**Background**
We sell prosthetic components from a catalogue to clinics. Our customers' above-knee wearers farm, build, walk hills and travel where a socket to charge from is rare. They need a complete right leg below the wearer's own thigh socket: knee, shin and foot.

**Goals**
- The knee resists bending by default and swings freely only at the end of a normal step.
- It brakes a descending wearer with up to 150 N m at 70° of bend.
- It bends to 120°, and the wearer can kneel and sit back on it.
- Without tools, the wearer can block bending for standing, or free the knee for cycling. A 100 N knock must not free it.
- The clinic can set stance and swing resistance with hand tools on the finished leg, and tilt the foot at least 5° each way.
- It works for two weeks away from mains electricity.

**Constraints**
- 400 legs a year.
- Wearer up to 125 kg; structure to ISO 10328, level P6.
- Outdoor and wet use, -10 to 50 °C.
- At most 560 mm from the sole to the top of the upper connector, 70 mm wide at knee and shin so that trousers fit, and 3 kg in all.
- The upper connector is the standard male pyramid that socket adapters clamp with four M8 set screws: four faces leaning 14°, 16 mm across at the wide end, 11 mm high, on a dome of 20 mm radius.
- The foot goes into an ordinary right shoe, 315 mm long and 110 mm wide inside. Whatever gives it its shape comes off for cleaning.
- Factory cost at most EUR 2,000, with tooling spread over three years.

# The design

**Loads that size the leg**

The wearer weighs 125 × 9.81 = 1,226 N. With that weight on the forefoot, 135 mm ahead of the shin's axis, the ankle carries 1,226 × 0.135 = 166 N m. Sitting back on the heel with a lever of about 0.3 m puts 368 N m on the bent knee. The brake adds its own 150 N m.

**1. An oil brake with no electronics**

An electronically controlled valve would have to live for two weeks on a battery, and would need a safe state for a flat one. A friction brake changes when wet. Oil forced through small passages needs no supply, so the leg has no cables, boards or sensors.

A rotary vane at the knee would need only about 16 MPa (150 N m over a vane 36 mm wide, from 10 to 25 mm radius). But its flat edges and corners are hard to seal. I choose a straight damper inside the shin, where all high-pressure seals are round.

**2. A crank that fits a 60 mm shin**

The rod pin sits 29 mm from the knee axis. Its lever to the damper is 25 mm when straight, 21 mm at 70° and 11.5 mm at 90°. At the rated point the rod carries 150 / 0.021 = 7.1 kN. A 16 mm rod (201 mm²) makes that 355 bar. The stroke is 41 mm, and at its end the rod eye stands about 1 mm off the damper's neck, so a longer crank would need a longer damper.

The crank passes dead centre near 110°, where oil stops braking. Two TPU bumpers take over from 100°.

PTFE-lined bushes carry the pivots. Pressure is 7,100 / (10 × 15) = 47 MPa in the rod eye and about 52 MPa in the two trunnion bushes.

**3. Two signals before the knee lets go**

The main valve opens only when the knee is pressed past straight and the toe is loaded:

- Overextension of 1.5° lifts the piston rod by 0.66 mm.
- Toe load tilts a rocker under the shin by 1°. A tappet 38 mm behind its pivot then drops about 0.65 mm.
- The linkage has 0.9 mm of slack. Neither signal can use it up alone; together they open the valve by 0.4 mm.

A preloaded TPU bumper keeps the rocker shut up to about 22 N m. That is the full weight 18 mm ahead of its pivot. Once open, the flow holds the valve until bending ends.

**4. Metal stops at both ends**

- At 120° two lands on the knee head lie on ledges in the frame, 28.5 mm from the axis. Kneeling presses there with up to 368 / 0.0285 = 12.9 kN, and the damper carries none of it. A bridge ties the ledges together.
- At 1.5° of overextension the piston's cone meets the cylinder. The toe-off moment pulls the rod with 166 / 0.0254 = 6.5 kN.
- Over the last 20° of extension a floating ring drives oil through four 0.4 mm jets and slows the shin.

**5. Settings and modes on one rear face**

Stance oil passes a vortex chamber and a sharp-edged needle port in series, since both depend little on viscosity between -10 and 50 °C. A sprung cap regulates swing. Both adjusters take a 3 mm key.

The left lever locks flexion and has a ball detent. The right one frees the knee for cycling, where a detent could be knocked over. A sprung pin therefore latches it until its knob is pulled 1.8 mm. A safety valve opens at 385 bar, also when locked.

**6. Aluminium structure, steel connectors**

Frame, head, rocker and the damper's housings are aluminium 7075-T6, because steel would break the 3 kg limit. The clamped pyramids and the receiver are hardened 420 stainless, for the set screws' pressure.

A double receiver 33 mm long joins knee and foot. A tube with a clamp at each end would need about 100 mm and take the leg to some 575 mm. The price is a fixed shin length.

**7. A bought blade foot**

Blade and heel spring are a foot maker's glass-fibre epoxy laminates, graded to the wearer. Carbon would be lighter, but the cost limit decides for glass. A rubber shell gives the foot its shape and strips off.

**Making**

- Frame, head, rocker: milled from block. A forged blank would still need every pocket and pivot milled, so at 400 a year its die saves little. Inside corners get cutter radii, and the frame's pivots are reamed in line from one side.
- Steel connectors: turned or milled, then hardened and tempered.
- Most damper parts: turned, some then milled or jig-drilled. Springs are coiled. Body, cylinder, valve base and vortex lid are hard anodised; the rod is hardened, ground and hard chromed.
- One turned screw serves as swing adjuster, safety adjuster, fill plug and charge plug.
- Kneecap and shell: pressed rubber. Flexion bumpers: injection moulded.
- Bought: laminates, bushes, seals, balls, standard pins and screws, charge valve.

**Assembly and service**

1. Fit valves, adjusters, levers, vortex plate and lid into the valve base.
2. Join piston, cushion ring and rod. Drive the lifting screw through the open rod.
3. Add cylinder, compensator and spring. Tighten the outer body to 100 N m, which clamps with about 21 kN. At 355 bar the oil pushes back with 13.2 kN (27 mm bore less the 16 mm rod).
4. Fit the rod eye, fill under vacuum, charge to 3 bar and set the safety valve.
5. Press the bushes into frame, head and rocker, and snap the bumpers into the frame. Pin the rocker, hang the damper on its trunnions, then fit head, axle and rod pin.
6. Bolt up the foot, join it with the receiver, align it and stretch on the shell.

The tappet, the toe-load screw and both resistances are set from the rear on the built knee.

**Check against the brief**

The model still lacks two changes named below: the guard that reaches out past the latch knob, and the anodising of frame, head, rocker and levers.

- Resists by default: met by the travels above; sticking and dirt are to be tested. That it swings freely only at the end of a step isn't shown: leaning forward on a straight leg gives both signals too. The toe load in such postures must be worked out against the 22 N m, then tried with wearers before release.
- 150 N m at 70°: to be tested, since it hangs on the damper body's clamp (last point). The safety valve allows 7.7 kN × 21 mm = 162 N m there, but only 89 N m at 90°.
- 120° and kneeling: angle met; strength to be tested.
- Lock and cycling modes: both are set by hand. For the lock that is met; for cycling it hangs on the room for fingers at the knob's guard (next point). The lock holds until the safety valve opens, but its cock seals metal on metal, so how slowly a locked knee creeps is to be tested.
- 100 N knock: missed. At the lever's tip it puts 100 × 9 / 6 = 150 N on the latch pin, about 180 MPa in bending, which the pin bears. But the knob stands out further and can be hit itself. Before release, a guard on the valve base must reach out past it and take the blow; its shape and the room this leaves for fingers are to be worked out and tried by hand, since only 7 mm lie between the knob and the lock lever's hub.
- Resistance set by hand tools: met. Foot tilt: met, 7° fore and aft or sideways.
- Two weeks without mains: met.
- 125 kg and ISO 10328 P6: to be tested. I expect the first small yielding at the flexion stop's corners and the head's lugs. P6's test forces exceed the bare weight used above, so both spots must be worked out under them and thickened where they fail.
- Wet, -10 to 50 °C: to be tested. Cold stiffens the TPU and shifts the release point; heat and creep slacken it, so that the rocker opens below 22 N m. How far is to be worked out before the preload is fixed. Frame, head, rocker and levers are drawn in bare 7075, which corrodes in the wet beside stainless steel and bronze: they must be anodised.
- Height: met, 501 mm bare and about 508 mm in the shell.
- Width: met, 60 mm.
- Mass: budget 2.35 kg. With steel in receiver and foot base I estimate nearer 2.7 kg, still under 3 kg; to be weighed.
- Upper connector: met, with faces at 14°, 16 mm across, 11 mm high, on a dome of 20 mm radius. The kneecap's brow stands before the adapter's front screw and must be pressed aside or taken off.
- Shoe: met, 283 × 98 mm. Removable shell: met.
- EUR 2,000: not costed; parts, work and each leg's share of the tooling, which is spread over 3 × 400 = 1,200 legs, must be added up before release. Glass laminates, no forging dies and the shared screw serve it.
- Clamping margin of the damper body: to be tested at 385 bar, where the oil pushes with 14.3 kN. Thread friction can take a quarter of the clamp, and a leaking brake could let a descending wearer fall. 70 N m would clamp with 15 kN, or 11 kN with a quarter lost; 100 N m gives 15 × 100 / 70 = 21 kN, or 16 kN. The cylinder's rim of 121 mm² then presses the lid with 21,000 / 121 = 174 MPa. That is near the yield of brass, so the lid is aluminium 7075-T6, which yields at about 500 MPa. It spreads the force over some 200 mm² of the brass plate, which makes 105 MPa there. The cylinder takes 21,000 / 95 = 221 MPa at its lower O-ring groove. Even if the oil's whole push came on top, 35 kN would pull the body's wall at the thread with 35,000 / 194 = 180 MPa, and shear its 4 mm of thread, about 270 mm², with 130 MPa.

design.py (build123d, millimetres) builds the pieces and their assembly, and ends with product, the parts list, where each made piece names the folder of its shop programs. Its other words: bodies: what moves as one, the first standing still; joins: how the copies of a body hold; joints: a tree, each at 0 in the pose drawn; after: joints that move first; holds_by: the pair that keeps a setting, or hand, or load; loose: taken away before the rest moves; lifted: off the floor for this move; stops: copies that meet at the end of a range; loops: pins that close a linkage; followers: pushed along until they touch; springs: their two ends; order: each copy with the way it comes from, and how far; show: about six seconds of the product at work; stands: false if it is held, hung or bolted down; mounted: what a wall, door or bench holds; beside: lies by the product; bends: pressed aside as the other moves; part_of: the larger machine; carries: the load of its use; yearly: how many are made in a year; spec: the ratings, loads, sizes and flows of such a product. Part 1 of 4:

FILE: design.py
"""Above-knee prosthetic leg: hydraulic single-axis knee, double pyramid receiver, blade foot and foot shell.
x points to the toe, y to the wearer's left, z up. The pylon's axis is x = y = 0."""
from functools import cache
from math import acos, asin, atan2, cos, degrees, dist, hypot, radians, sin, sqrt, tan

from build123d import *


# ---- Axes. Frame, head, kneecap and rocker have their origin on the knee axis; pairs are (x, z).
KNEE_HEIGHT = 458
ROD_PIN = (-26, 12.5)
DAMPER_PIVOT = (-18, -174)
TOE_PIVOT = (17, -181)
FLEXION, OVEREXTENSION, TOE_ROCK, ALIGNMENT = 120, 1.5, 1, 7  # degrees

# ---- Fits
PLAY = 0.04  # running fit, off the shaft
PIN_PLAY = 0.02  # ground pins in their lined bushes and reamed holes
LAPPED = 0.01  # play of the spools that seal metal on metal; each is matched to its bore
EDGE, SMALL_EDGE, THREAD_EDGE = 0.4, 0.3, 0.8  # lead-in chamfers
PITCH = {2: 0.4, 3: 0.5, 4: 0.7, 5: 0.8, 6: 1, 8: 1.25}  # ISO coarse threads
ROOT_R = 0.5  # inside corners of hardened pieces
RELIEF = 2  # width of a thread's relief groove
FINE = 1  # pitch of the M12, M18, M22 and M44 threads

# ---- Shin frame. Skin rows: z, centre of the front round, centre of the rear round, radius.
SHIN_SKIN = [(16, 3, 0, 29.3), (-20, 4, 2, 29.3), (-55, 5, 3, 29.7), (-90, 4.5, 0, 30.4), (-124, 3.5, -5, 30.8),
             (-152, 2.8, -12, 30.9), (-177, 2, -16, 30.7), (-198, 2, -11, 29.9), (-214, 2, -6, 28.8), (-226, 2, -4.5, 27.7),
             (-235, 2, -4, 25.6), (-241, 2, -4, 22.6), (-246, 2, -4, 18.8)]
CHEEK, CHEEK_END, CHEEK_TAPER = 30, -180, 190  # half width over the flats; below CHEEK_END they curve in on this radius
EAR_R, EAR_IN, EAR_OUT, EAR_FLAT, EAR_RUNOUT = 10.5, 20, 27.8, -15, 50
SHIN_BACK = [(-4, -22), (-5, -55), (-10, -104), (-20, -153), (-32, -177), (-24, -198)]
SHIN_BACK_R = [60, 200, 200, 120, 16, 3]
SCOOP = [(18, -9), (38, -65)]
THROAT, THROAT_R = [(EAR_IN, -16), (7.5, -53)], [20, 7.5]  # (y, z) of the U under the kneecap
SPLIT_Z, SPLIT_KNEE, CHIN = -198, -2, (22, -240.5)  # the S-shaped seam toward the rocker
CHANNEL_X, CHANNEL_R, CHANNEL_FLARE, CHANNEL_TOP, CHANNEL_END, CHANNEL_FILLET = 5.5, 25.5, -14, -40, -167, 10.5
# Flexion stop: a ledge inside each ear, with a radius at both roots. A bridge under the kneecap ties the two, and stands clear of the rod eye.
LEDGE_TOP, LEDGE_UNDER, LEDGE_FRONT, LEDGE_IN, LEDGE_R, LEDGE_ROOT, LUG_ROOM, LUG_ROOM_R = -8, -36, 21, 9.2, 3.2, 4, -52, 8.5
BRIDGE_TOP, BRIDGE_BACK, BRIDGE_ROOT = -27.8, 12.5, 0.5
# At FLEXION a land on each of the head's lugs lies on its ledge, level with the rod pin. It is crowned, so that no edge bears.
LAND_TOP, LAND_L, LAND_CROWN, LAND_RIM_R, LAND_END_R = -24, 9, 60, 2, 5
# Above the lands, a step in each ledge and a hollow in the head leave a room that never closes; the flexion bumper stands in it.
STEP_FLOOR, STEP_R, STEP_ROOT, STEP_RIM, RIM_GROOVE = 14, 5.2, 3, 0.5, (31, 1.2)  # the rim's chamfer is one flank of a vee: its length and depth
HOLLOW_FLOOR, HOLLOW_FLARE, HOLLOW_R = 5, 30, 3.5  # as it lies at FLEXION
# The bumper is TPU of 55 Shore D, and its hollow stud snaps through the ledge.
PAD_Y, PAD_Z, PAD_L, PAD_FOOT, PAD_TIP, PAD_R, PAD_NOSE_R, PAD_EDGE = 13.9, -16.2, 13.5, (12, 9.2), (8, 8.8), 2, 1.5, 1  # faces: height, width
STUD, BARB, BARB_ROOM, STUD_CORE = (4, 4.5), (4.8, 3.4, 2), 5.5, (2, 6)  # diameter and length; the barb's two diameters and length
BAY_FLOOR, BAY_HALF, BAY_END = 8, 24, -189  # room for the valve base
NECK_FRONT, NECK_BACK, STOP_GAP = 18.5, 6.5, 1.05  # the rocker's neck and its gap to the toe stop
WINDOW_Y, WINDOW_W, WINDOW_TOP, WINDOW_END, WINDOW_R, WINDOW_GAP = 11.5, 11, -171, -196, 3.2, 0.5
RECESS_FLOOR, RECESS_FILLET = 27.6, 1.5
RECESSES = [([(10.5, -57), (2, -57), (-6.5, -115), (9, -115)], [4, 4, 7, 4]),
            ([(8.5, -123.5), (-8, -123.5), (-12, -153), (-3.5, -168), (-2.5, -179), (8.5, -179)], [4, 8, 20, 14, 4, 4])]

# ---- Pivots
AXLE_D, AXLE_SCREW, AXLE_SCREW_L, SINK_D, PIN_SUNK = 10, 6, 12, 14, 2.8
PIVOT_BUSH_L, KNEE_BUSH_SUNK = 15, 0.5  # lined bushes to ISO 3547 in head and rod eye
THRUST_OD, THRUST_T, END_PLAY = 18, 1, 0.3
TOE_PIN_D, TOE_PIN_HALF, TOE_SCREW, TOE_SCREW_L, TOE_BORE = 8, 22.5, 5, 8, 10
BUSH_WALL, TRUNNION_D, TRUNNION_PILOT, TRUNNION_THREAD, TRUNNION_L = 1, 10, 7, 6, 8
TRUNNION_TAPPED, TRUNNION_DRILLED = 16.5, 18
TRUNNION_FACE = CHEEK - 0.2
TRUNNION_BUSH, TOE_BUSH = (TRUNNION_D, 7, 18), (TOE_PIN_D, 9.5, 15)  # flanged, to ISO 3547: bore, length, flange
SIDE_PLAY, FLANGE_LEAD = 0.1, 0.8  # at each flange; the chamfer that leads its bush in and clears the radius under it
# Hexagon sockets: across flats, depth
TRUNNION_KEY, LOAD_KEY, PLUG_KEY, CHIP_ROOM = (5, 3.5), (8, 9), (3, 2.2), 0.6

# ---- Knee head and kneecap
HEAD_HALF, HEAD_TOP, LUG_R, HEAD_ROUND, TOP_PYRAMID_X = EAR_IN - THRUST_T - END_PLAY / 2, 23, 9.5, 1.5, 3
HEAD_STEP, HEAD_STEP_DEPTH = [(-3, 25), (25, -7)], 0.8  # a slanted step in each side, which runs on under the kneecap
FORK_HALF, FORK_FLOOR = 8.8, -15.5
NOSE_ROOT, NOSE_X, NOSE_TOP, NOSE_SLOPE, NOSE_HALF = 21, 33, 15, 23, 13
CAP_SCREW, CAP_SCREW_L, CAP_SCREW_X, CAP_SCREW_Y, CAP_DECK = 4, 12, 28, 7, 4.3
SPACER_D, SPACER_L = 6, 4  # takes the screw's force off the soft deck
CAP_TAPPED, CAP_DRILLED = 8.5, 10.5
CAP_X, CAP_LEAN = 18, 8
CAP_PROFILE = [(0, -26.5), (13, -23), (23, -13), (28.5, 2), (29.5, 17), (26.5, 33), (16, 45), (0, 48)]  # (radius, z)
CAP_TOP, CAP_BROW_R = [(-40, 30), (38, 22), (60, 60)], 12
CAP_BACK = [(10, 50), (12.5, 8), (24, -9), (22, -15), (30, -37)]
CAP_TONGUE_BACK, CAP_TONGUE_HALF, CAP_TONGUE_DRAFT = 13, 8.2, 4

# ---- Rocker and toe-load adjustment
ROCKER_END = -244
ROCKER_BACK = [(-28, SPLIT_Z), (-26, -233), (-21, ROCKER_END)]
ROCKER_KNEE, ROCKER_KNEE_R, ROCKER_TOE = -5.5, 26, 22.3
OVAL_AT, OVAL_L, OVAL_W, OVAL_LEAN, OVAL_FLOOR = (-7.5, -220), 24, 15.5, 122, 11
OVAL_BEVEL_Y, OVAL_BEVEL = 24.5, 30  # where the bevel round its mouth begins, and its angle
DECK_POCKET, DECK_DEPTH, DECK_R = [(-12, 6), (30, 6)], 8.5, 4.2  # (x, y) of a pocket between the lugs that saves weight and drains forward
LUG_ROOT = 10  # the radius behind each lug
LOAD_SCREW_Z, LOAD_SCREW_D, LOAD_SCREW_L, LOAD_TAPPED, LOAD_MOUTH = -219, 18, 16, 35, (19, 12)
BUMPER_D, BUMPER_L, BUMPER_SQUEEZE, BUMPER_CUP = 14, 20, 3, 2  # the rocker stays shut up to 22 N m
TAPPET_X, TAPPET_THREAD, TAPPET_L, TAPPET_AF, TAPPET_HEAD = -21, 6, 14, 10, 3.5
LOCK_NUT = (10, 3)  # ISO 4035 M6: across flats, height

# ---- Standard prosthetic pyramid and receiver (four faces at 14 degrees, M8 set screws, 4 mm key)
PYRAMID_AF, PYRAMID_H, PYRAMID_D, PYRAMID_LEAN = 16, 11, 20, 14
PYRAMID_FILLET = 2.5  # at the root of each face
DOME_R, DOME_D, DOME_FLANGE = 20, 35, 1
# The knee's pyramids are screwed in and keyed by two pins. Each dome is a jam nut on the shank: 100 N m draws it onto its seat with 30 kN.
SHANK_THREAD, SHANK_L, SHANK_TOP, SHANK_TAPPED, SHANK_DRILLED, PYRAMID_HOLLOW = 22, 10, 7.6, 11.5, 13, (14, 11)
KEY_PIN, KEY_PIN_SUNK = (3, 8), 0.3  # half in the shank and half in its socket
DOME_PINS, DOME_PINS_R, DOME_PIN_HOLE = 6, 14, (3, 4)  # holes for a pin socket
RECEIVER_D, RECEIVER_L, RECEIVER_BORE, RECEIVER_SEAT, WAIST_D, WAIST_L, LIP_L = 38, 33, 26, 30.4, 34.5, 7, 3.5
SET_SCREW, SET_SCREW_L, SET_SCREW_DROP = 8, 14, 6.2  # the screw meets the face so far from the pyramid's root

# ---- Damper. Origin on its axis, level with its pivot; z runs along the rod.
PIVOT_AHEAD = 2.5
BARREL_D = 47
BARREL_BORE, BARREL_THREAD, BARREL_THREAD_L, ROD_WAY_D = 42, 44, 6, 16.2
BODY_START, NECK_TOP = 30, 130
BODY_GAP = 0.3  # the body seats on the cylinder; tightened to 100 N m, it clamps cylinder, lid and vortex plate with 21 kN
BODY_SHAPE = [(23.5, 84), (13, 114), (12.5, 126)]  # (radius, z) where barrel, shoulder and neck meet
COMPENSATOR_STOP, SPRING_SEAT, SOCKET_START, CYLINDER_TOP = 68, 88, 93, 103
ROD_D, ROD_BORE, ROD_THREAD, ROD_START, EYE_DROP = 16, 11, 12, 99.5, 15
ROD_SEAL, GUIDE, WIPER = (22, 105.5, 4.5), (18, 112, 12), (21, 125.5, 3.2)  # their seats: diameter, start, length
WIPER_LIP = 19  # bore of the lip that keeps the wiper in its groove; the guide bush passes it
EYE_R, EYE_W = 9.5, 17
EYE_SPIGOT_D, EYE_SPIGOT_L, EYE_THREAD_L, EYE_POCKET = 13, 5, 14, (7.5, 9)
CYLINDER_OD, CYLINDER_BORE, EYE_BLANK = 27, 22, 26
PISTON_L, PISTON_STUD_L, PISTON_AF, PISTON_POCKET = 15, 14, 19, (6.6, 8)
# The last 20 degrees of extension: a ring on the piston enters the narrow end of the cylinder and drives the oil above it through four jets.
# The bore covers three of them in turn, so the brake comes on by steps; the fourth lies in the ring's skirt and stays open.
CUSHION_BORE, CUSHION_Z, CUSHION_T, CUSHION_FLOAT, CUSHION_SLOT = 20, 90, 8.5, 0.5, (3, 0.6)
CUSHION_JET, CUSHION_JETS, CUSHION_SKIRT = 0.4, (1.5, 2.7, 4, 7.7), (19.2, 1.6)  # the jets' depths under the top; diameter, length
CUSHION_ID, CUSHION_LIP, CUSHION_HOLLOW, CUSHION_NECK, CUSHION_SEAT = 14.5, 1.2, 17.4, 14, 18.8
BUFFER_D, BUFFER_BORE = 21, 17
BASE_TOP, BASE_UNDER, PLATE_Z, PLATE_T, LID_T = 44, 7, 32, 4, 2
BEAM_W, BEAM_UNDER, BEAM_HALF = 18, -9, BAY_HALF - BUSH_WALL - SIDE_PLAY
BLOCK_BACK, BLOCK_HALF, COLLAR_D, COLLAR_R, LEVER_FLOOR = -26, 17, 59, 5, -23.5
COMPENSATOR_Z, COMPENSATOR_L = 47, 9

# ---- Valves and oil ways
PORT_D, PORT_R, PORT_Y, SELECTOR_Z, NEEDLE_Z, SWING_Z, VENT_Z = 2.5, 16.4, 10, 23, 13, 18, 25
PLUG_BORE, PLUG_THREAD, PLUG_PITCH, PLUG_L, PLUG_THREAD_L = 5, 6, 0.5, 9.5, 4.2
PLUG_SUNK = 0.5  # one turn out, an adjuster meets the retaining plate, with its O-ring still in the bore
RETAINER, RETAINER_R, RETAINER_T = [(-7, 7), (7, 7), (16.5, 13), (0, 22.8), (-16.5, 13)], [3, 3, 3, 6, 3], 1.5  # (y, z) corners
KEY_WAY, RETAINER_SCREW, RETAINER_SCREW_L, RETAINER_SCREW_AT = 3.8, 3, 6, (3.5, 10.2)
RETAINER_HOLE, RETAINER_TAPPED, RETAINER_DRILLED = 3.2, 5.5, 7
VALVE_BORE, VALVE_FLOOR, SEAT_Z, FLANGE_Z, FLANGE_T, SLEEVE_D, VALVE_TOP, VALVE_WAY = 12, 11, 18.2, 18.7, 3.8, 6, 49, 3.3
VALVE_LIFT, VALVE_COLLAR_D, WHEEL_RUNOUT, VALVE_FLATS, VALVE_PORT_Z, SLEEVE_PLAY = 2, 7.4, 1, (5, 3.5), 40.5, 0.03
# The needle is hollow, and the edge of its reamed seat covers a port in its side: a sharp orifice, which the oil's viscosity hardly changes.
NEEDLE_WAY, NEEDLE_PORT, NEEDLE_OPEN, NEEDLE_IN, NEEDLE_GUIDE = 1.5, 0.6, 0.25, 0.75, 2.5  # open as drawn, inward travel, length in the seat
STEM_D, STEM_END, STEM_DOME_R, POPPET_T, POPPET_HUB_D, POPPET_DROP = 5, -15, 12, 1.3, 7, 2
STEM_CLIP, STEM_CLIP_Z, STEM_POCKET = (4, 9, 0.7), -13.2, (8.4, 5)  # DIN 6799: groove, outside, thickness; the pocket of the stem's spring
FEED_Z, FEED_D, DRAIN_Z, DRAIN_D, FEED_RECESS = 20.3, 2.4, 15.5, 2, (4.4, 1)
LIFT_D, LIFT_SCREW_L, LIFT_TAPPED, LIFT_TUBE, LIFT_WAY = 3, 70, 6, (4.5, 0.6), 5  # the tube's diameter and wall
LIFT_WASHER = (3.2, 7, 0.5)  # ISO 7089 M3
LIFT_SLACK = 0.9  # overextension takes 0.66 of it and toe load 0.65, so only both together open the lip
INNER_PORTS, VORTEX_D, VORTEX_DEPTH, VORTEX_SLOT, VORTEX_INLET, VORTEX_OUTLET = 9.4, 6, 0.6, 1.2, 7, 0.45
VORTEX_EXIT = (1.5, 2.4)  # drilled from below, so that the outlet is short
RETURN_ANGLE, DOWEL_R, DOWEL_ANGLE, DOWEL_D, DOWEL_L = 14, 11.3, 215, 2, 10
LID_BORE, LID_INLET, DOWEL_WAY = 6.2, 1.5, 2.1
RETURN_X, RETURN_Y, BALL_X, BALL_D, BALL_POCKET, BALL_SEAT, BALL_POCKET_DEPTH = 16, 3.5, 9.4, 4, 5, 3, 3.8
# The safety valve is set to 385 bar on the filled damper, by a screw in the base's underside: 46 bar a turn.
SAFETY_AT, SAFETY_BALL, SAFETY_SEAT, SAFETY_INLET, SAFETY_POCKET, SAFETY_LIFT, SAFETY_IN = (9.5, -4), 3, 1, 2, 4, 0.2, 0.75
SAFETY_BORE_L, SAFETY_WAY, SAFETY_VENT_R, SAFETY_VENT = 11.5, 7, 7.2, (3.3, 3)  # the screw's bore, its way past the beam, the pocket's vent
# The reserve is pumped in through a check valve under the return gallery. It is pressed in, and the charge plug stands close behind it.
CHARGE_BORE_L, CHARGE_VALVE, CHARGE_GRIP, CHARGE_SEAT = 10.3, (4, 6), 0.02, 15.7
NEEDLE_SEAT_X, SPOOL_END, SPOOL_HEAD = -9, 3.5, -31.5
# The lock lever swings up and down, and stands 5.5 mm out of the base's rear face, so that a fingertip gets hold of it.
LEVER_W, LEVER_L, LEVER_HUB_D, LEVER_GAP, LEVER_ANGLE, LEVER_PIN, LEVER_PIN_Z = 6, 12, 9, 0.3, 45, (2, 8), -2.2
DETENT_R, DETENT_BALL, DETENT_WAY, DETENT_HOLE = 6, 3, (3.1, 6.9), (2.2, 1)
# The cycling lever swings sideways, and only while its knob is pulled: a sprung pin latches it at both ends.
CYCLING_HEAD, CYCLING_L, LATCH_HOLE, LATCH_POCKET, LATCH_WAY, LATCH_PULL = -29.5, 9, (2.2, 1.7), (3.6, 4.9), 2.6, 1.8
LATCH_NOSE, LATCH_COLLAR, LATCH_STEM, LATCH_THREAD, LATCH_RELIEF = (2, 1.6), (4.1, 0.6), 2.5, 2, 1.2
KNOB, KNOB_NECK = (8, 4.6), (4, 2.6)  # DIN 466 M2: diameter, height
SWING_OD, SWING_THREAD, SWING_FLOOR, SWING_SLOT = 9, 10, -8, (1.5, 1)
SWING_CAP_L, SWING_PORT, SWING_INLET, SWING_CAP_BORE = 5.4, 2, 1.8, 4
PORT_TAPPED, PORT_DRILLED, RETURN_D, VENT_D, OUTLET_D, HUB_RECESS_D = 5, 6.3, 3, 3.3, 2.7, 9.4
EXPANDER_D, EXPANDER_L, EXPANDER_X, EXPANDER_Y = 4, 4, 18.8, 14.8  # plugs that shut the two cross holes, and their seats
# Springs: wire, outside diameter, active coils, free length
CLOSING_SPRING, SWING_SPRING, COMPENSATOR_SPRING = (0.8, 10, 3, 15.5), (0.4, 3.6, 5, 8), (3.5, 39, 2.5, 50)
SAFETY_SPRING, DETENT_SPRING, LATCH_SPRING, STEM_SPRING = (0.7, 3.8, 11, 16.9), (0.5, 2.9, 4, 5.9), (0.35, 3.4, 3.5, 5.8), (0.8, 8, 4, 15)
# O-rings (bore, cord), and where the middle of each groove lies
RING_SMALL, RING_EYE, RING_CYLINDER, RING_INNER, RING_BARREL = (3.3, 1), (10, 1.5), (24, 1.5), (27, 2), (38, 2)
RING_SLEEVE, SLEEVE_RING_Z, SWING_WAIST = (7.2, 1), -7.4, (-14.6, 4.4)  # the waist's start and width
RING_VALVE, BACK_UP = (6, 1), (7.7, 1)  # round the upper valve's sleeve; outside and thickness of the back-up ring under it
SQUEEZE, SLIDING_SQUEEZE, GROOVE_WIDTH = 0.2, 0.14, 1.4  # as shares of the cord
PLUG_RING_Z, SPOOL_RING_X, STEM_RING_Z, BASE_RING_Z, CYLINDER_RING_IN = -7.3, -15.9, 6, 41.3, 3.5

# ---- Foot. A face of a spring is a chain of lines (x, z, slope in degrees) that meet in radii.
ARM, DIAGONAL, CLAMP, SOLE = (0, 157, 30), (0, 38.3, -30), (42.3, 15.9, -26), (0, 0, 0)
ARM_T, DIAGONAL_T, CLAMP_T, SOLE_T, HEEL_T, HEEL_END_T = 13, 10, 9.5, 8, 7.5, 6
TOE_UNDER, TOE_OVER = (135, 0, 19), (137, SOLE_T, 19)
BLADE_OUTER_R, BLADE_INNER_R = [38, 150, 120, 190], [27, 150, 124, 165]
BLADE_PLAN = [(-70, 23), (-45, 23.5), (20, 27.3), (90, 28.3), (134, 28.8)]  # (x, half width); the toe is a half round
ARM_HALF, ARM_END_R, ARM_END_AT = 24.2, 25.5, -1.5
HEEL_RISE, HEEL_ARCH_R, HEEL_CURL_R = (-34.6, 24.6, 32), 55, 40
HEEL_PLAN = [(50, 27.8), (10, 27), (-60, 23.5)]  # (x, half width); the heel is a half round
HEEL_BOLT, HEEL_BOLT_L, HEEL_BOLT_Y, HEEL_WASHER_D, HEEL_WASHER_H = 6, 20, 14, 15.5, 3.7
NUT_HOLE, NUT_BARREL_L, NUT_D, NUT_T, NUT_AF = 9, 7, 16, 3, 13
BASE_BOLT, BASE_BOLT_L, BASE_BOLTS = 8, 25, (-17.5, 8.5)  # along the arm from the pylon's axis
BASE_BOLT_HOLE, HEEL_BOLT_HOLE, HEEL_SINK_D = 8.4, 6.6, 2.24 * HEEL_BOLT  # ISO 273 and ISO 10642
CUP_D, CUP_SMALL_D, CUP_BORE, CUP_H, CUP_FLOOR = 21, 18, 14.5, 7, 2.4
BASE_TAPPED, BASE_DRILLED, BASE_POCKET = 11.5, 13.5, (13, 28, 15)  # the pocket between the bolts saves weight
BASE_WELL_D, BASE_WELL_Y, BASE_WELLS = 8, 10.3, (7, 11)  # so do two holes beside each bolt: their depths
BASE_R, BASE_HALF, BASE_TAIL = 18.6, 17.6, 0.52  # the tail runs back 0.52 mm for each mm down

# ---- Foot shell, a right foot. Rows: z, heel x, front x, front y, then (outer y, inner y) at heel, waist and ball.
SHELL_AT, SHELL_H, RIM_T = (-99, 122), 86, 7
SHELL_WALL = 2.2  # thin enough to strip off its last
WORN_AT, WORN_TILT, SHELL_PLAY = (97, 1, 7), 1.6, 0.5  # where the foot lies when it is worn: on 9 mm of heel pad and 4 mm of sole
SOLE_PADS, PAD_W = (-44, 92), 60  # the pads end where the arch of the springs begins
HEEL_CATCH = (-68, 7.5, 13)  # a ledge over the heel spring's end: its front, underside and top
SHELL_ROWS = [(0, 22, 256, 2, -21, 21, -26, 12, -48, 31), (4, 11, 265, 2, -29, 29, -33, 24, -55, 38),
              (11, 4, 270, 3, -33, 33, -36, 33, -57, 41), (20, 3, 265, 3, -34, 34, -37, 37, -53, 41),
              (31, 5, 235, 9, -33, 33, -36, 38, -44, 39), (44, 9, 200, 12, -31, 32, -34, 39, -35, 39),
              (56, 12, 172, 11, -30, 32, -33, 39, -30, 38), (68, 16, 151, 9, -30, 32, -32, 39, -28, 37),
              (79, 20, 139, 7, -30, 32, -32, 39, -27, 36), (SHELL_H + 1, 22, 133, 6, -30, 32, -31, 39, -27, 35)]
OPENING, OPENING_R = [(34, -25), (124, -23), (124, 32), (34, 27)], [10, 25, 25, 10]  # square enough at the rear for the blade
# Toes: root (x, y, z), the tip's centre (x, y), half height, width over height
TOES = [((215, 16, 22), (275, 20), 11.5, 1.4), ((212, -1, 26), (269, 0), 10.5, 1.1), ((208, -14, 23), (260, -15), 9.5, 1.15),
        ((202, -27, 17), (250, -29), 8.8, 1.2), ((194, -39, 14), (233, -41), 8.5, 1.2)]

# ---- Sizes that follow from the above
PIN_SPAN = hypot(ROD_PIN[0] - DAMPER_PIVOT[0], ROD_PIN[1] - DAMPER_PIVOT[1])
EYE_Z = sqrt(PIN_SPAN ** 2 - PIVOT_AHEAD ** 2)
DAMPER_LEAN = degrees(atan2(ROD_PIN[0] - DAMPER_PIVOT[0], ROD_PIN[1] - DAMPER_PIVOT[1]) + asin(PIVOT_AHEAD / PIN_SPAN))
STROKE = PIN_SPAN - hypot(*DAMPER_PIVOT) + hypot(*ROD_PIN)
OVEREXTENDED = round(dist(tuple((Rot(0, OVEREXTENSION, 0) * Pos(ROD_PIN[0], 0, ROD_PIN[1])).position)[::2], DAMPER_PIVOT) - PIN_SPAN, 2)
HEAD_UNDER = 360 - FLEXION  # the way that the head's underside faces, so that its lands lie on the ledges at full flexion
HUB_R = LUG_R + ROD_PIN[0] * cos(radians(HEAD_UNDER)) + ROD_PIN[1] * sin(radians(HEAD_UNDER))
ROD_TOP = EYE_Z - EYE_DROP
CUSHION_TOP = ROD_START - CUSHION_FLOAT
CYLINDER_START = PLATE_Z + PLATE_T + LID_T
OUTER_PORT_X = -sqrt(PORT_R ** 2 - PORT_Y ** 2)
CYLINDER_RINGS = (CYLINDER_START + CYLINDER_RING_IN, CYLINDER_TOP - CYLINDER_RING_IN)
EYE_RING_Z = -EYE_DROP - EYE_SPIGOT_L / 2
LIFT_L = ROD_START + PISTON_STUD_L + LIFT_SLACK - VALVE_TOP
VORTEX_SLOT_Y = INNER_PORTS - (VORTEX_D - VORTEX_SLOT) / 2 + 0.05
BALL_Z = PLATE_Z - BALL_POCKET_DEPTH - (BALL_POCKET - BALL_SEAT) / 2 / tan(radians(59)) + sqrt(BALL_D ** 2 - BALL_SEAT ** 2) / 2
# Drilled oil ways: diameter, depth
INNER_GALLERY, OUTER_GALLERY = (RETURN_D, PLATE_Z - NEEDLE_Z + 2), (PORT_D, BASE_TOP - NEEDLE_Z - 2)
SWING_FEED, DRAIN, RETURN_GALLERY = (FEED_D, -BLOCK_BACK - 4), (DRAIN_D, -BLOCK_BACK - 5), (RETURN_D, BASE_TOP - VENT_Z + 4)
VENT_WAY, SWING_OUTLET = (VENT_D, EXPANDER_X - 2), (OUTLET_D, EXPANDER_Y + PORT_Y - 0.5)
INNER_GROOVE_D = CYLINDER_OD + 2 * RING_INNER[1] * (1 - SLIDING_SQUEEZE)
VALVE_GROOVE = (SLEEVE_D + 2 * RING_VALVE[1] * (1 - SLIDING_SQUEEZE), GROOVE_WIDTH * RING_VALVE[1] + BACK_UP[1])
LEVER_T, CYCLING_T = (LEVER_FLOOR - LEVER_GAP - head for head in (SPOOL_HEAD, CYCLING_HEAD))
BALL_ANGLE, SAFETY_ANGLE = degrees(atan2(RETURN_Y, BALL_X)), degrees(atan2(SAFETY_AT[1], SAFETY_AT[0]))
# Each sprung ball's centre, and how far from it the spring's last coil bears
SAFETY_Z, DETENT_Z = PLATE_Z - sqrt(SAFETY_BALL ** 2 - SAFETY_SEAT ** 2) / 2, sqrt(DETENT_BALL ** 2 - DETENT_HOLE[0] ** 2) / 2 - LEVER_T - LEVER_GAP
SAFETY_NEST, DETENT_NEST = (sqrt(ball ** 2 - (outside - 2 * wire) ** 2) / 2 for ball, (wire, outside, _, _) in ((SAFETY_BALL, SAFETY_SPRING), (DETENT_BALL, DETENT_SPRING)))
SAFETY_FLOOR = BASE_UNDER + PLUG_SUNK + PLUG_L
SAFETY_L, DETENT_L = round(SAFETY_Z - SAFETY_NEST - SAFETY_FLOOR, 2), round(DETENT_WAY[1] - LEVER_T - DETENT_Z - DETENT_NEST, 2)
CLOSING_L, LATCH_L = PLATE_Z - FLANGE_Z - FLANGE_T, LATCH_POCKET[1] - LATCH_COLLAR[1]
LATCH_GUIDE = (LATCH_COLLAR[0] + 0.1, LATCH_COLLAR[1] + LATCH_PULL)  # its floor stops the collar
STEM_SEAT = STEM_CLIP_Z + STEM_CLIP[2]
STEM_SPRING_L = BEAM_UNDER + STEM_POCKET[1] - STEM_SEAT
SWING_SPRING_L = SWING_FLOOR - 1 - BLOCK_BACK - PLUG_SUNK - PLUG_L
COMPENSATOR_SPRING_L = SPRING_SEAT - COMPENSATOR_Z - COMPENSATOR_L
DOME_CENTRE = DOME_FLANGE - sqrt(DOME_R ** 2 - (DOME_D / 2) ** 2)  # above the pyramid's seating face
PYRAMID_ROOT = DOME_CENTRE + sqrt(DOME_R ** 2 - (PYRAMID_D / 2) ** 2)
DOME_TOP = DOME_CENTRE + sqrt(DOME_R ** 2 - (SHANK_THREAD / 2) ** 2)
RECEIVER_GAP = DOME_CENTRE + sqrt(DOME_R ** 2 - (RECEIVER_SEAT / 2) ** 2)
PYRAMID_SEAT = RECEIVER_L / 2 + RECEIVER_GAP  # from the receiver's middle to each pyramid's seating face
RECEIVER_Z = KNEE_HEIGHT + ROCKER_END - PYRAMID_SEAT
BASE_SEAT_Z = RECEIVER_Z - PYRAMID_SEAT
SET_SCREW_TIP = (PYRAMID_AF / 2 - (PYRAMID_H - SET_SCREW_DROP) * tan(radians(PYRAMID_LEAN)), PYRAMID_SEAT - PYRAMID_ROOT - SET_SCREW_DROP)
STOP_FLOOR = NECK_FRONT + STOP_GAP
LOAD_SCREW_TIP = STOP_FLOOR - BUMPER_L + BUMPER_SQUEEZE + BUMPER_CUP
LUG_IN, LUG_OUT, LUG_TOP = WINDOW_Y - WINDOW_W / 2 + WINDOW_GAP, WINDOW_Y + WINDOW_W / 2 - WINDOW_GAP, WINDOW_TOP - 2 * WINDOW_GAP
TOE_FLANGE_Y = WINDOW_Y + WINDOW_W / 2 - SIDE_PLAY
TOE_SPOT = (TOE_BUSH[2] + 0.5, LUG_OUT - TOE_FLANGE_Y + BUSH_WALL)  # the seat of the flange: diameter, depth
PYRAMID_NECK = PYRAMID_AF / 2 - PYRAMID_H * tan(radians(PYRAMID_LEAN))
# Pivot pins: diameter, half length, screw, length of thread, countersink
KNEE_AXLE_SIZES = (AXLE_D, EAR_OUT - PIN_SUNK, AXLE_SCREW, AXLE_SCREW_L - 1, SINK_D - 2 * PIN_SUNK)
ROD_PIN_SIZES = (AXLE_D, HEAD_HALF - PIN_SUNK, *KNEE_AXLE_SIZES[2:])
TOE_PIN_SIZES = (TOE_PIN_D, TOE_PIN_HALF - 0.05, TOE_SCREW, TOE_SCREW_L + 1.5, TOE_SCREW + 0.4)
SEAT_EDGE = PYRAMID_SEAT - DOME_CENTRE - sqrt(DOME_R ** 2 - (RECEIVER_BORE / 2) ** 2)  # where the receiver's cup meets its bore
SWING_L = SWING_FLOOR - BLOCK_BACK
SPOOL_BORE_L, NEEDLE_BORE_L = SPOOL_END + 1.5 - LEVER_FLOOR, NEEDLE_SEAT_X - 0.75 - BLOCK_BACK
DOWEL_DEPTH = DOWEL_L - PLATE_T - LID_T + 1.5
SWING_PORT_Z = SWING_CAP_L + SWING_PORT / 2 - SWING_L
SPOOL_THREAD_END = LEVER_FLOOR + PLUG_THREAD_L
LOCK_SPOOL, CYCLING_SPOOL = (SPOOL_HEAD, (OUTER_PORT_X, 0)), (CYCLING_HEAD, (0,))  # x of the outer end, and of each oil way
NEEDLE_EDGE = BLOCK_BACK + PLUG_SUNK - NEEDLE_SEAT_X  # the seat's edge, along the needle
NEEDLE_PORT_Z, NEEDLE_L = NEEDLE_EDGE + NEEDLE_OPEN - NEEDLE_PORT / 2, NEEDLE_GUIDE - NEEDLE_EDGE
NEEDLE_WAY_L = NEEDLE_GUIDE + NEEDLE_PORT
EYE_END = -EYE_DROP - EYE_SPIGOT_L - EYE_THREAD_L
TRUNNION_SHOULDER = BEAM_HALF - TRUNNION_PILOT - TRUNNION_FACE
ARM_CORNER = ARM_END_AT + sqrt(ARM_END_R ** 2 - ARM_HALF ** 2)
DAMPER = Pos(DAMPER_PIVOT[0], 0, DAMPER_PIVOT[1]) * Rot(0, DAMPER_LEAN, 0) * Pos(-PIVOT_AHEAD, 0, 0)  # in the knee
TAPPET_TOP = (DAMPER * Pos(0, 0, STEM_END + STEM_DOME_R)).position.Z - STEM_DOME_R
WORN = Pos(*WORN_AT) * Rot(0, WORN_TILT, 0)  # the foot in its shell
SIDES = (-1, 1)
X, Y, Z = Vector(1, 0, 0), Vector(0, 1, 0), Vector(0, 0, 1)
UP = (Align.CENTER, Align.CENTER, Align.MIN)


# ---- Sketches and features that several pieces share
def outline(plane, corners, radii=0):
    """A closed polygon on a plane, with a radius (or 0) at each corner."""
    with BuildSketch() as sketch:
        Polygon(*corners, align=None)
        for corner, radius in zip(corners, radii if isinstance(radii, list) else [radii] * len(corners)):
            if radius:
                fillet(sketch.vertices().sort_by_distance((*corner, 0))[0], radius)
    return plane * sketch.sketch


def half_section(*corners, radii=0):
    """The half section (radius, z) of a turned piece."""
    return outline(Plane.XZ, corners, radii)


def ring(outside, inside, start, end, edge=0):
    """The half section of a tube or disc, with its outer edges chamfered."""
    r, bore = outside / 2, inside / 2
    rim = [(r - edge, start), (r, start + edge), (r, end - edge), (r - edge, end)] if edge else [(r, start), (r, end)]
    return half_section((bore, start), *rim, (bore, end))


def groove(root, start, width):
    """Cuts an outside groove down to the root diameter."""
    revolve(ring(root + 12, root, start, start + width), mode=Mode.SUBTRACT)


def ring_groove(o_ring, bore, z, squeeze=SQUEEZE):
    """Cuts the groove for an O-ring that seals in a bore."""
    cord = o_ring[1]
    groove(bore - 2 * cord * (1 - squeeze), z - GROOVE_WIDTH * cord / 2, GROOVE_WIDTH * cord)


def hole(at, along, *steps, point=True, sink=0, mode=Mode.SUBTRACT):
    """Cuts a stepped hole from a point; steps are (diameter, depth). Each step ends in a 118 degree drill point, or flat.
    sink: the diameter of a 90 degree countersink."""
    corners = [(0, 0)]
    for (d, depth), (following, _) in zip(steps, [*steps[1:], (0, 0)]):
        corners += [(d / 2, corners[-1][1]), (d / 2, depth)]
        drop = (d - following) / 2 / tan(radians(59)) if point else 0
        corners.append((following / 2, depth + drop))
    if sink:
        corners[1:2] = [(sink / 2, 0), (steps[0][0] / 2, (sink - steps[0][0]) / 2)]
    place = Plane(at, z_dir=along).location
    revolve(place * half_section(*dict.fromkeys(corners)), Axis(at, along), mode=mode)


def tapped(at, along, size, depth, drilled, pitch=None, sink=0):
    """A blind tapped hole: the thread at its major diameter, and the tap drill's hole beyond it."""
    hole(at, along, (size - (pitch or PITCH[size]), drilled))
    hole(at, along, (size, depth), point=False, sink=sink)


def pocket(floor, way, depth, root):
    """Cuts a pocket from its floor outward, with a radius round the floor."""
    room = Solid.extrude(floor.face(), depth * way)
    add(room.fillet(root, room.faces().sort_by(Axis((0, 0, 0), way))[0].edges()), mode=Mode.SUBTRACT)


def key_pins(at):
    """Where the two pins that key a pyramid lie on its thread."""
    return [Vector(at) + side * SHANK_THREAD / 2 * Y for side in SIDES]


def pyramid_socket(at, along):
    """The M22 x 1 thread of a pyramid, with a half hole for a key pin on each side."""
    hole(at, along, (SHANK_THREAD, SHANK_TAPPED), (SHANK_THREAD - FINE, SHANK_DRILLED), point=False, sink=SHANK_THREAD + 2 * EDGE)
    for pin in key_pins(at):
        hole(pin, along, (KEY_PIN[0], KEY_PIN[1] + KEY_PIN_SUNK), point=False)


def hexagon(across):
    with BuildSketch() as shape:
        RegularPolygon(across / 2, 6, major_radius=False)
    return shape.sketch


def key_socket(z, way, across, depth, chip_room=CHIP_ROOM):
    """A hexagon socket in the end face at z, broached into a drilled hole."""
    hole((0, 0, z), way * Z, (across, depth + chip_room))
    extrude(Pos(0, 0, z) * hexagon(across), depth, way * Z, mode=Mode.SUBTRACT)


def side_plane(y):
    """The (x, z) plane at y."""
    return Plane.XZ.offset(-y)


def both_sides(corners):
    """The corners of one half, followed by their mirror images."""
    return [*corners, *((-y, z) for y, z in reversed(corners))]


def polar(radius, angle):
    return radius * cos(radians(angle)), radius * sin(radians(angle))


# ---- Shin frame and rocker: two pieces of one skin
@cache
def shin_skin():
    with BuildPart() as skin:
        for z, front, rear, radius in SHIN_SKIN:
            with BuildSketch(Plane.XY.offset(z)):
                with Locations(((front + rear) / 2, 0)):
                    SlotCenterToCenter(front - rear, 2 * radius)
        loft()
        for side in SIDES:  # flat cheeks that curve in toward the ankle
            with BuildSketch(Plane.YZ):
                with BuildLine():
                    taper = JernArc((side * CHEEK, CHEEK_END), (0, -1), CHEEK_TAPER, -side * 22)
                    Polyline(taper @ 1, (side * 40, (taper @ 1).Y), (side * 40, -50), (side * CHEEK, -50), taper @ 0)
                make_face()
            extrude(amount=60, both=True, mode=Mode.SUBTRACT)
    return skin.part


def shin_profile():
    """The frame seen from the side: ear, back edge, seam and scoop."""
    ear = [(11, EAR_R), (-13, EAR_R)]
    corners = [*ear, *SHIN_BACK, (SPLIT_KNEE, SPLIT_Z), CHIN, (SCOOP[-1][0], CHIN[1]), *SCOOP[::-1]]
    return outline(Plane.XZ, corners, [12, 9, *SHIN_BACK_R, 20, 14, 0, 0, 60])


def channel_section(x, end, corner):
    """The hollow for the damper across x, down to a height: it narrows between the ears."""
    wall, radii = [(EAR_IN, 20), (EAR_IN, CHANNEL_FLARE), (CHANNEL_R, CHANNEL_TOP), (CHANNEL_R, end)], [0, 8, 20, corner]
    return outline(Plane.YZ.offset(x), both_sides(wall), radii + radii[::-1])


def throat():
    """The U under the kneecap, in front of the ledges."""
    return outline(Plane.YZ.offset(LEDGE_FRONT), both_sides([(EAR_IN, 20), *THROAT]), [0, *THROAT_R, *THROAT_R[::-1], 0])


def bumper_step():
    """The floor of the step in the ledges; its sides are the channel's."""
    flare = (CHANNEL_R - EAR_IN) * (LAND_TOP - CHANNEL_FLARE) / (CHANNEL_TOP - CHANNEL_FLARE)
    wall, radii = [(EAR_IN, 20), (EAR_IN, CHANNEL_FLARE), (EAR_IN + flare, LAND_TOP)], [0, 8, STEP_R]
    return outline(Plane.YZ.offset(STEP_FLOOR), both_sides(wall), radii + radii[::-1])


def bumper_seats():
    """Where the flexion bumpers stand on the ledges; z points to the rear."""
    return [facing((STEP_FLOOR, side * PAD_Y, PAD_Z), -X, Z) for side in SIDES]


def window(side, gap=0):
    """A window in the frame's front as (y, z) corners; with a gap, the lug that fills it."""
    near, far = side * (WINDOW_Y - WINDOW_W / 2 + gap), side * (WINDOW_Y + WINDOW_W / 2 - gap)
    return [(near, WINDOW_END + gap), (far, WINDOW_END + gap), (far, WINDOW_TOP - 2 * gap), (near, WINDOW_TOP - 2 * gap)]


def make_shin_frame():
    inner, outer = WINDOW_Y - WINDOW_W / 2, WINDOW_Y + WINDOW_W / 2
    with BuildPart() as frame:
        add(shin_skin())
        extrude(shin_profile(), 40, both=True, mode=Mode.INTERSECT)
        # channel, open to the rear
        middle = Plane.YZ.offset(CHANNEL_X)
        nose = outline(middle, [(CHANNEL_R, LEDGE_UNDER), (CHANNEL_R, CHANNEL_END), (0, CHANNEL_END), (0, LEDGE_UNDER)], [CHANNEL_FILLET, CHANNEL_FILLET])
        front = Solid.revolve(nose.face(), -180, Axis((CHANNEL_X, 0, 0), Z))
        add(front.fuse(Solid.extrude(channel_section(CHANNEL_X, CHANNEL_END, CHANNEL_FILLET).face(), -50 * X)), mode=Mode.SUBTRACT)
        # room for the head's lugs, whose floor is the flexion stop; the bumpers' step with its chamfered rim; the gap between the two ledges
        pocket(channel_section(HUB_R, LUG_ROOM, LUG_ROOM_R), -X, HUB_R - CHANNEL_X, LEDGE_ROOT)
        pocket(bumper_step(), -X, STEP_FLOOR - CHANNEL_X, STEP_ROOT)
        with BuildSketch(Plane.YZ.offset(HUB_R)):
            with Locations((0, LAND_TOP - STEP_RIM + RIM_GROOVE[1])):
                SlotCenterToCenter(RIM_GROOVE[0], 2 * RIM_GROOVE[1])
        extrude(amount=RIM_GROOVE[1] - 0.1, taper=45, mode=Mode.SUBTRACT)
        gap = both_sides([(EAR_IN, 20), (EAR_IN, LEDGE_TOP), (LEDGE_IN, LEDGE_TOP), (LEDGE_IN, BRIDGE_TOP)])
        extrude(outline(middle, gap, [0, LEDGE_R, 1, LEDGE_R, LEDGE_R, 1, LEDGE_R, 0]), LEDGE_FRONT - CHANNEL_X, X, mode=Mode.SUBTRACT)
        pocket(outline(Plane.YZ.offset(BRIDGE_BACK), both_sides([(LEDGE_IN, 0), (LEDGE_IN, LUG_ROOM)])), -X, 10, BRIDGE_ROOT)
        # bay for the valve base, pocket for the rocker's neck, slots for its lugs
        bay = [(BAY_HALF, -140), (BAY_HALF, BAY_END), (outer, BAY_END), (outer, -250)]
        extrude(outline(Plane.YZ.offset(BAY_FLOOR), both_sides(bay), [0, 5.5, 0, 0, 0, 0, 5.5, 0]), 50, -X, mode=Mode.SUBTRACT)
        fork = both_sides([(inner, WINDOW_END), (inner, TOE_PIVOT[1]), (outer, TOE_PIVOT[1]), (outer, -250)])
        extrude(outline(Plane.YZ.offset(STOP_FLOOR), fork), 20, -X, mode=Mode.SUBTRACT)
        pocket(throat(), X, 40, LEDGE_ROOT)
        for seat in bumper_seats():  # the stud's hole, and room for its barb in front
            hole(seat.position, X, (STUD[0], STUD[1]), (BARB_ROOM, 10), point=False, sink=STUD[0] + 2 * EDGE)
        for side in SIDES:
            extrude(outline(Plane.YZ.offset(BAY_FLOOR - 1), window(side), WINDOW_R), 40, X, mode=Mode.SUBTRACT)
            # flat on the ear
            with BuildSketch(Plane.YZ):
                with BuildLine():
                    runout = JernArc((side * EAR_OUT, EAR_FLAT), (0, -1), EAR_RUNOUT, side * 22)
                    Polyline(runout @ 1, ((runout @ 1).X, 20), (side * EAR_OUT, 20), runout @ 0)
                make_face()
            extrude(amount=40, both=True, mode=Mode.SUBTRACT)
            for corners, radii in RECESSES:
                recess = Solid.extrude(outline(side_plane(side * RECESS_FLOOR), corners, radii).face(), side * 6 * Y)
                add(recess.fillet(RECESS_FILLET, recess.faces().sort_by(Axis((0, 0, 0), side * Y))[0].edges()), mode=Mode.SUBTRACT)
            hole((0, side * EAR_OUT, 0), -side * Y, (AXLE_D, EAR_OUT), point=False, sink=SINK_D)
            bush = TRUNNION_D + 2 * BUSH_WALL
            hole((DAMPER_PIVOT[0], side * BAY_HALF, DAMPER_PIVOT[1]), side * Y, (bush, 10), point=False, sink=bush + 2 * FLANGE_LEAD)  # its bush comes from inside
            hole((TOE_PIVOT[0], side * CHEEK, TOE_PIVOT[1]), -side * Y, (TOE_BORE, CHEEK - TOE_PIN_HALF), (TOE_PIN_D, CHEEK), point=False)
    return frame.part


def rocker_profile():
    corners = [*ROCKER_BACK, (ROCKER_TOE, ROCKER_END), (ROCKER_KNEE, SPLIT_Z)]
    return outline(Plane.XZ, corners, [0, 20, 0, 0, ROCKER_KNEE_R])

def rocker_neck_profile():
    corners = [*ROCKER_BACK, (40, ROCKER_END), (40, WINDOW_TOP), (NECK_BACK, WINDOW_TOP), (NECK_BACK, SPLIT_Z)]
    return outline(Plane.XZ, corners, [0, 20, 0, 0, 0, 0, LUG_ROOT])


def rocker_oval(side, y=OVAL_FLOOR, wider=0):
    with BuildSketch(side_plane(side * y)) as oval:
        with Locations(OVAL_AT):
            SlotOverall(OVAL_L + 2 * wider, OVAL_W + 2 * wider, rotation=OVAL_LEAN)
    return oval.sketch


def deck_pocket():
    corners = [*DECK_POCKET, *((x, -y) for x, y in reversed(DECK_POCKET))]
    return outline(Plane.XY.offset(SPLIT_Z), corners, [DECK_R, 0, 0, DECK_R])


def make_rocker():
    inner, outer = LUG_IN, LUG_OUT
    with BuildPart() as rocker:
        extrude(rocker_profile(), CHEEK + 2, both=True)
        extrude(rocker_neck_profile(), outer, both=True)
        # two lugs reach through the frame's windows; all else ends at the toe stop
        with BuildSketch(Plane.YZ.offset(NECK_FRONT)):
            with Locations((0, -210)):
                Rectangle(80, 100)
            for side in SIDES:
                add(outline(Plane.XY, window(side, WINDOW_GAP), WINDOW_R - WINDOW_GAP), mode=Mode.SUBTRACT)
        extrude(amount=30, mode=Mode.SUBTRACT)
        with BuildSketch(Plane.YZ.offset(NECK_FRONT)):
            add(outline(Plane.XY, [(-inner, SPLIT_Z), (inner, SPLIT_Z), (inner, TOE_PIVOT[1]), (40, TOE_PIVOT[1]), (40, -160), (-40, -160),
                                   (-40, TOE_PIVOT[1]), (-inner, TOE_PIVOT[1])]))
            for side in SIDES:
                add(outline(Plane.XY, window(side, WINDOW_GAP), WINDOW_R - WINDOW_GAP), mode=Mode.SUBTRACT)
        extrude(amount=NECK_BACK - LUG_ROOT - 1 - NECK_FRONT, mode=Mode.SUBTRACT)
        add(shin_skin(), mode=Mode.INTERSECT)
        extrude(deck_pocket(), DECK_DEPTH, -Z, mode=Mode.SUBTRACT)
        for side in SIDES:
            extrude(rocker_oval(side), 30, side * Y, mode=Mode.SUBTRACT)
            loft([rocker_oval(side, OVAL_BEVEL_Y), rocker_oval(side, CHEEK, (CHEEK - OVAL_BEVEL_Y) * tan(radians(OVAL_BEVEL)))], ruled=True, mode=Mode.SUBTRACT)
            bush = TOE_PIN_D + 2 * BUSH_WALL
            hole((TOE_PIVOT[0], side * outer, TOE_PIVOT[1]), -side * Y, TOE_SPOT, point=False)
            hole((TOE_PIVOT[0], side * (outer - TOE_SPOT[1]), TOE_PIVOT[1]), -side * Y, (bush, outer), point=False, sink=bush + 2 * FLANGE_LEAD)
        # bumper bore with the thread of the toe-load screw; the pyramid's socket; the tappet's thread, which runs into the bore's mouth
        hole((ROCKER_BACK[0][0], 0, LOAD_SCREW_Z), X, LOAD_MOUTH, (LOAD_SCREW_D, LOAD_TAPPED), (LOAD_SCREW_D - FINE, 60), point=False)
        pyramid_socket((0, 0, ROCKER_END), Z)
        hole((TAPPET_X, 0, SPLIT_Z), -Z, (TAPPET_THREAD, SPLIT_Z - LOAD_SCREW_Z), point=False)
    return rocker.part


# ---- Knee head and kneecap
def flexed(x, z):
    """The point of the head that lies at this point of the frame at full flexion."""
    return tuple((Rot(0, FLEXION, 0) * Pos(x, 0, z)).position)[::2]


def head_profile():
    """From the lug, the underside runs over the crowned land and the bumpers' hollow to the hub."""
    land_x = HUB_R - LAND_CROWN + sqrt(LAND_CROWN ** 2 - (LAND_L / 2) ** 2)
    rim, end = flexed(land_x, LAND_TOP), flexed(land_x, LAND_TOP - LAND_L)
    foot = flexed(HOLLOW_FLOOR, LAND_TOP + (land_x - HOLLOW_FLOOR) * tan(radians(HOLLOW_FLARE)))
    lug_end = degrees(atan2(end[1] - ROD_PIN[1], end[0] - ROD_PIN[0]) - acos(LUG_R / dist(end, ROD_PIN))) % 360
    hub_start = HEAD_UNDER - degrees(acos(HOLLOW_FLOOR / HUB_R))
    with BuildSketch() as side:
        with BuildLine():
            lug = CenterArc(ROD_PIN, LUG_R, 95, lug_end - 95)
            hub = CenterArc((0, 0), HUB_R, hub_start, 270 + NOSE_SLOPE - hub_start)
            Line(lug @ 1, end)
            RadiusArc(end, rim, -LAND_CROWN)
            Polyline(rim, foot, hub @ 0)
            Polyline(hub @ 1, (NOSE_ROOT, head_under(NOSE_ROOT)), (NOSE_ROOT, HEAD_TOP), (FORK_FLOOR + 0.5, HEAD_TOP), lug @ 0)
        make_face()
        for corner, radius in ((end, LAND_END_R), (rim, LAND_RIM_R), (foot, HOLLOW_R), (hub @ 0, HOLLOW_R)):
            fillet(side.vertices().sort_by_distance(Vector(corner))[0], radius)
    return Plane.XZ * side.sketch


def head_under(x):
    """The height of the underside, a tangent to the hub that runs on under the nose."""
    return x * tan(radians(NOSE_SLOPE)) - HUB_R / cos(radians(NOSE_SLOPE))


def nose_profile(room=0):
    root, tip = NOSE_ROOT - 4, NOSE_X + room
    return outline(Plane.XZ, [(root, head_under(root) - room), (tip, head_under(tip) - room), (tip, NOSE_TOP), (root, NOSE_TOP)])


def make_knee_head():
    with BuildPart() as head:
        extrude(head_profile(), HEAD_HALF, both=True)
        fillet(head.faces().filter_by(Axis.Y).edges(), HEAD_ROUND)
        extrude(nose_profile(), NOSE_HALF, both=True)  # carries the kneecap
        with Locations((FORK_FLOOR, 0, 10)):
            Box(30, 2 * FORK_HALF, 60, align=(Align.MAX, Align.CENTER, Align.CENTER), mode=Mode.SUBTRACT)
        for side in SIDES:
            step = outline(side_plane(side * HEAD_HALF), [*HEAD_STEP, (HEAD_STEP[1][0], HEAD_STEP[0][1])])
            extrude(step, HEAD_STEP_DEPTH, -side * Y, mode=Mode.SUBTRACT)
            bush = AXLE_D + 2 * BUSH_WALL
            hole((0, side * HEAD_HALF, 0), -side * Y, (bush, HEAD_HALF), point=False, sink=bush + 2 * EDGE)
            hole((ROD_PIN[0], side * HEAD_HALF, ROD_PIN[1]), -side * Y, (AXLE_D, HEAD_HALF), point=False, sink=SINK_D)
            tapped((CAP_SCREW_X, side * CAP_SCREW_Y, NOSE_TOP), -Z, CAP_SCREW, CAP_TAPPED, CAP_DRILLED)
        pyramid_socket((TOP_PYRAMID_X, 0, HEAD_TOP), -Z)
    return head.part


def make_flexion_bumper():
    """A tapered block on a barbed stud; origin on its foot. The bore lets the barb give."""
    (stud, grip), (barb, lead, barb_l) = STUD, BARB
    with BuildPart() as bumper:
        for z, sizes in ((0, PAD_FOOT), (PAD_L, PAD_TIP)):
            with BuildSketch(Plane.XY.offset(z)):
                RectangleRounded(*sizes, PAD_R)
        loft(ruled=True)
        fillet(bumper.faces().sort_by(Axis.Z)[-1].edges(), PAD_NOSE_R)
        chamfer(bumper.faces().sort_by(Axis.Z)[0].edges(), PAD_EDGE)
        revolve(half_section((0, 0), (stud / 2, 0), (stud / 2, -grip), (barb / 2, -grip), (barb / 2, -grip - EDGE), (lead / 2, -grip - barb_l), (0, -grip - barb_l)))
        hole((0, 0, -grip - barb_l), Z, STUD_CORE, point=False)
    return bumper.part


@cache
def cap_egg():
    """The kneecap's skin: an egg that leans forward."""
    with BuildPart() as egg:
        with BuildSketch(Plane.XZ):
            with BuildLine():
                wall = Spline(*CAP_PROFILE, tangents=[(1, 0), (-1, 0)])
                Line(wall @ 1, wall @ 0)
            make_face()
        revolve()
    return Pos(CAP_X, 0, 0) * Rot(0, CAP_LEAN, 0) * Rot(0, 0, 180) * egg.part


@cache
def above_cap():
    """What the flat top and its raised brow take off the egg, with the counterbored screw holes."""
    with BuildPart() as room:
        extrude(outline(Plane.XZ, [*CAP_TOP, (CAP_TOP[0][0], CAP_TOP[-1][1])], [0, CAP_BROW_R, 0, 0]), 50, both=True)
        for side in SIDES:
            hole((CAP_SCREW_X, side * CAP_SCREW_Y, 30), -Z, (9.6, 30 - NOSE_TOP - CAP_DECK), (SPACER_D, 30 - NOSE_TOP), point=False, mode=Mode.ADD)
    return room.part


@cache
def behind_cap():
    """What the frame's ears, the head and its nose take off the egg."""
    with BuildPart() as room:
        extrude(outline(Plane.XZ, [*CAP_BACK, (-40, CAP_BACK[-1][1]), (-40, CAP_BACK[0][1])]), 50, both=True)
        # a tongue tucks into the scoop
        flank = [(CAP_TONGUE_BACK, CAP_TONGUE_HALF), (CAP_TONGUE_BACK + 30, CAP_TONGUE_HALF + 30 * tan(radians(CAP_TONGUE_DRAFT)))]
        extrude(outline(Plane.XY.offset(-2), [*flank, *((x, -y) for x, y in flank[::-1])]), 40, -Z, mode=Mode.SUBTRACT)
        extrude(outline(Plane.XZ, [(0, -16), (NOSE_ROOT, head_under(NOSE_ROOT) - 0.4), (NOSE_ROOT, 50), (0, 50)]), HEAD_HALF + 0.25, both=True)
        extrude(nose_profile(0.4), NOSE_HALF + 0.2, both=True)
    return room.part


def make_kneecap():
    with BuildPart() as cap:
        add(cap_egg())
        add(above_cap(), mode=Mode.SUBTRACT)
        add(behind_cap(), mode=Mode.SUBTRACT)
    return cap.part


def screwed_pin(diameter, half, screw, thread_length, sink):
    """A pivot pin about z = 0, tapped at both ends."""
    with BuildPart() as pin:
        revolve(ring(diameter - PIN_PLAY, 0, -half, half, SMALL_EDGE))
        for side in SIDES:
            tapped((0, 0, side * half), -side * Z, screw, thread_length, thread_length + 2 * PITCH[screw], sink=sink)
    return pin.part


def make_knee_axle():
    return screwed_pin(*KNEE_AXLE_SIZES)


def make_rod_pin():
    return screwed_pin(*ROD_PIN_SIZES)


def make_toe_pin():
    return screwed_pin(*TOE_PIN_SIZES)


def make_trunnion_screw(stock=0):
    """The head is the journal; origin on its outer face. stock: left for grinding."""
    r, thread, shoulder = (TRUNNION_D - PIN_PLAY) / 2 + stock, TRUNNION_THREAD / 2, TRUNNION_SHOULDER
    end, root, rim, edge = shoulder - TRUNNION_L, thread - 0.7, 0.5 + stock, SMALL_EDGE + stock
    with BuildPart() as screw:
        revolve(half_section((0, 0), (r - rim, 0), (r, -rim), (r, shoulder + edge), (r - edge, shoulder), (root, shoulder), (root, shoulder - RELIEF),
                             (thread, shoulder - RELIEF), (thread, end + 0.7), (root, end), (0, end), radii=[0, 0, 0, 0, 0, ROOT_R, ROOT_R]))
        key_socket(0, -1, *TRUNNION_KEY)
    return screw.part


def make_toe_load_screw():
    """A cup in its tip centres the bumper and leaves it room to bulge."""
    with BuildPart() as screw:
        revolve(ring(LOAD_SCREW_D, 0, -LOAD_SCREW_L, 0, THREAD_EDGE))
        key_socket(0, -1, *LOAD_KEY)
        hole((0, 0, -LOAD_SCREW_L), Z, (BUMPER_D, BUMPER_CUP), point=False)
    return screw.part


def make_toe_load_bumper():
    with BuildPart() as bumper:
        Cylinder(BUMPER_D / 2, BUMPER_L, align=UP)
    return bumper.part


@cache
def tappet_blank():
    """The tappet as turned; origin on its face."""
    r, thread, under, end = TAPPET_AF / sqrt(3), TAPPET_THREAD / 2, -TAPPET_HEAD, -TAPPET_HEAD - TAPPET_L
    root = thread - 0.7
    with BuildPart() as blank:
        revolve(half_section((0, 0), (r, 0), (r, under), (root, under), (root, under - RELIEF), (thread, under - RELIEF), (thread, end + 0.7), (root, end), (0, end),
                             radii=[0, 0, 0, ROOT_R, ROOT_R]))
    return blank.part


def make_toe_load_tappet():
    """The lower valve's stem rests on its hard face. Two spanners from the rear set the release point on the built knee."""
    with BuildPart() as tappet:
        add(tappet_blank())
        extrude(hexagon(TAPPET_AF), 20, both=True, mode=Mode.INTERSECT)
    return tappet.part


# ---- Pyramids and receiver
def dome_section(z):
    """Half section of the dome and the round blank of the pyramid, on a seating face at z."""
    with BuildSketch() as half:
        with BuildLine():
            dome = RadiusArc((DOME_D / 2, z + DOME_FLANGE), (PYRAMID_D / 2, z + PYRAMID_ROOT), -DOME_R)
            top = z + PYRAMID_ROOT + PYRAMID_H
            Polyline(dome @ 1, (PYRAMID_D / 2, top - 1), (PYRAMID_D / 2 - 1, top), (0, top), (0, z), (DOME_D / 2, z), dome @ 0)
        make_face()
    return Plane.XZ * half.sketch


def pyramid_faces(z):
    """Cuts the four leaning faces, each with a radius at its root."""
    root, neck = z + PYRAMID_ROOT, PYRAMID_NECK
    corners = [(neck, root), (PYRAMID_D, root), (PYRAMID_D, root + PYRAMID_H), (PYRAMID_AF / 2, root + PYRAMID_H)]
    for quarter in range(4):
        extrude(Rot(0, 0, 90 * quarter) * outline(Plane.XZ, corners, [PYRAMID_FILLET]), PYRAMID_D, both=True, mode=Mode.SUBTRACT)


@cache
def pyramid_blank():
    """The pyramid as turned."""
    r, shank, top = PYRAMID_D / 2, SHANK_THREAD / 2, PYRAMID_ROOT + PYRAMID_H
    with BuildPart() as blank:
        revolve(half_section((0, -SHANK_L), (shank - THREAD_EDGE, -SHANK_L), (shank, THREAD_EDGE - SHANK_L), (shank, SHANK_TOP), (r, SHANK_TOP + 0.7),
                             (r, top - 1), (r - 1, top), (0, top), radii=[0, 0, 0, 0, ROOT_R]))
        hole((0, 0, -SHANK_L), Z, PYRAMID_HOLLOW)
    return blank.part
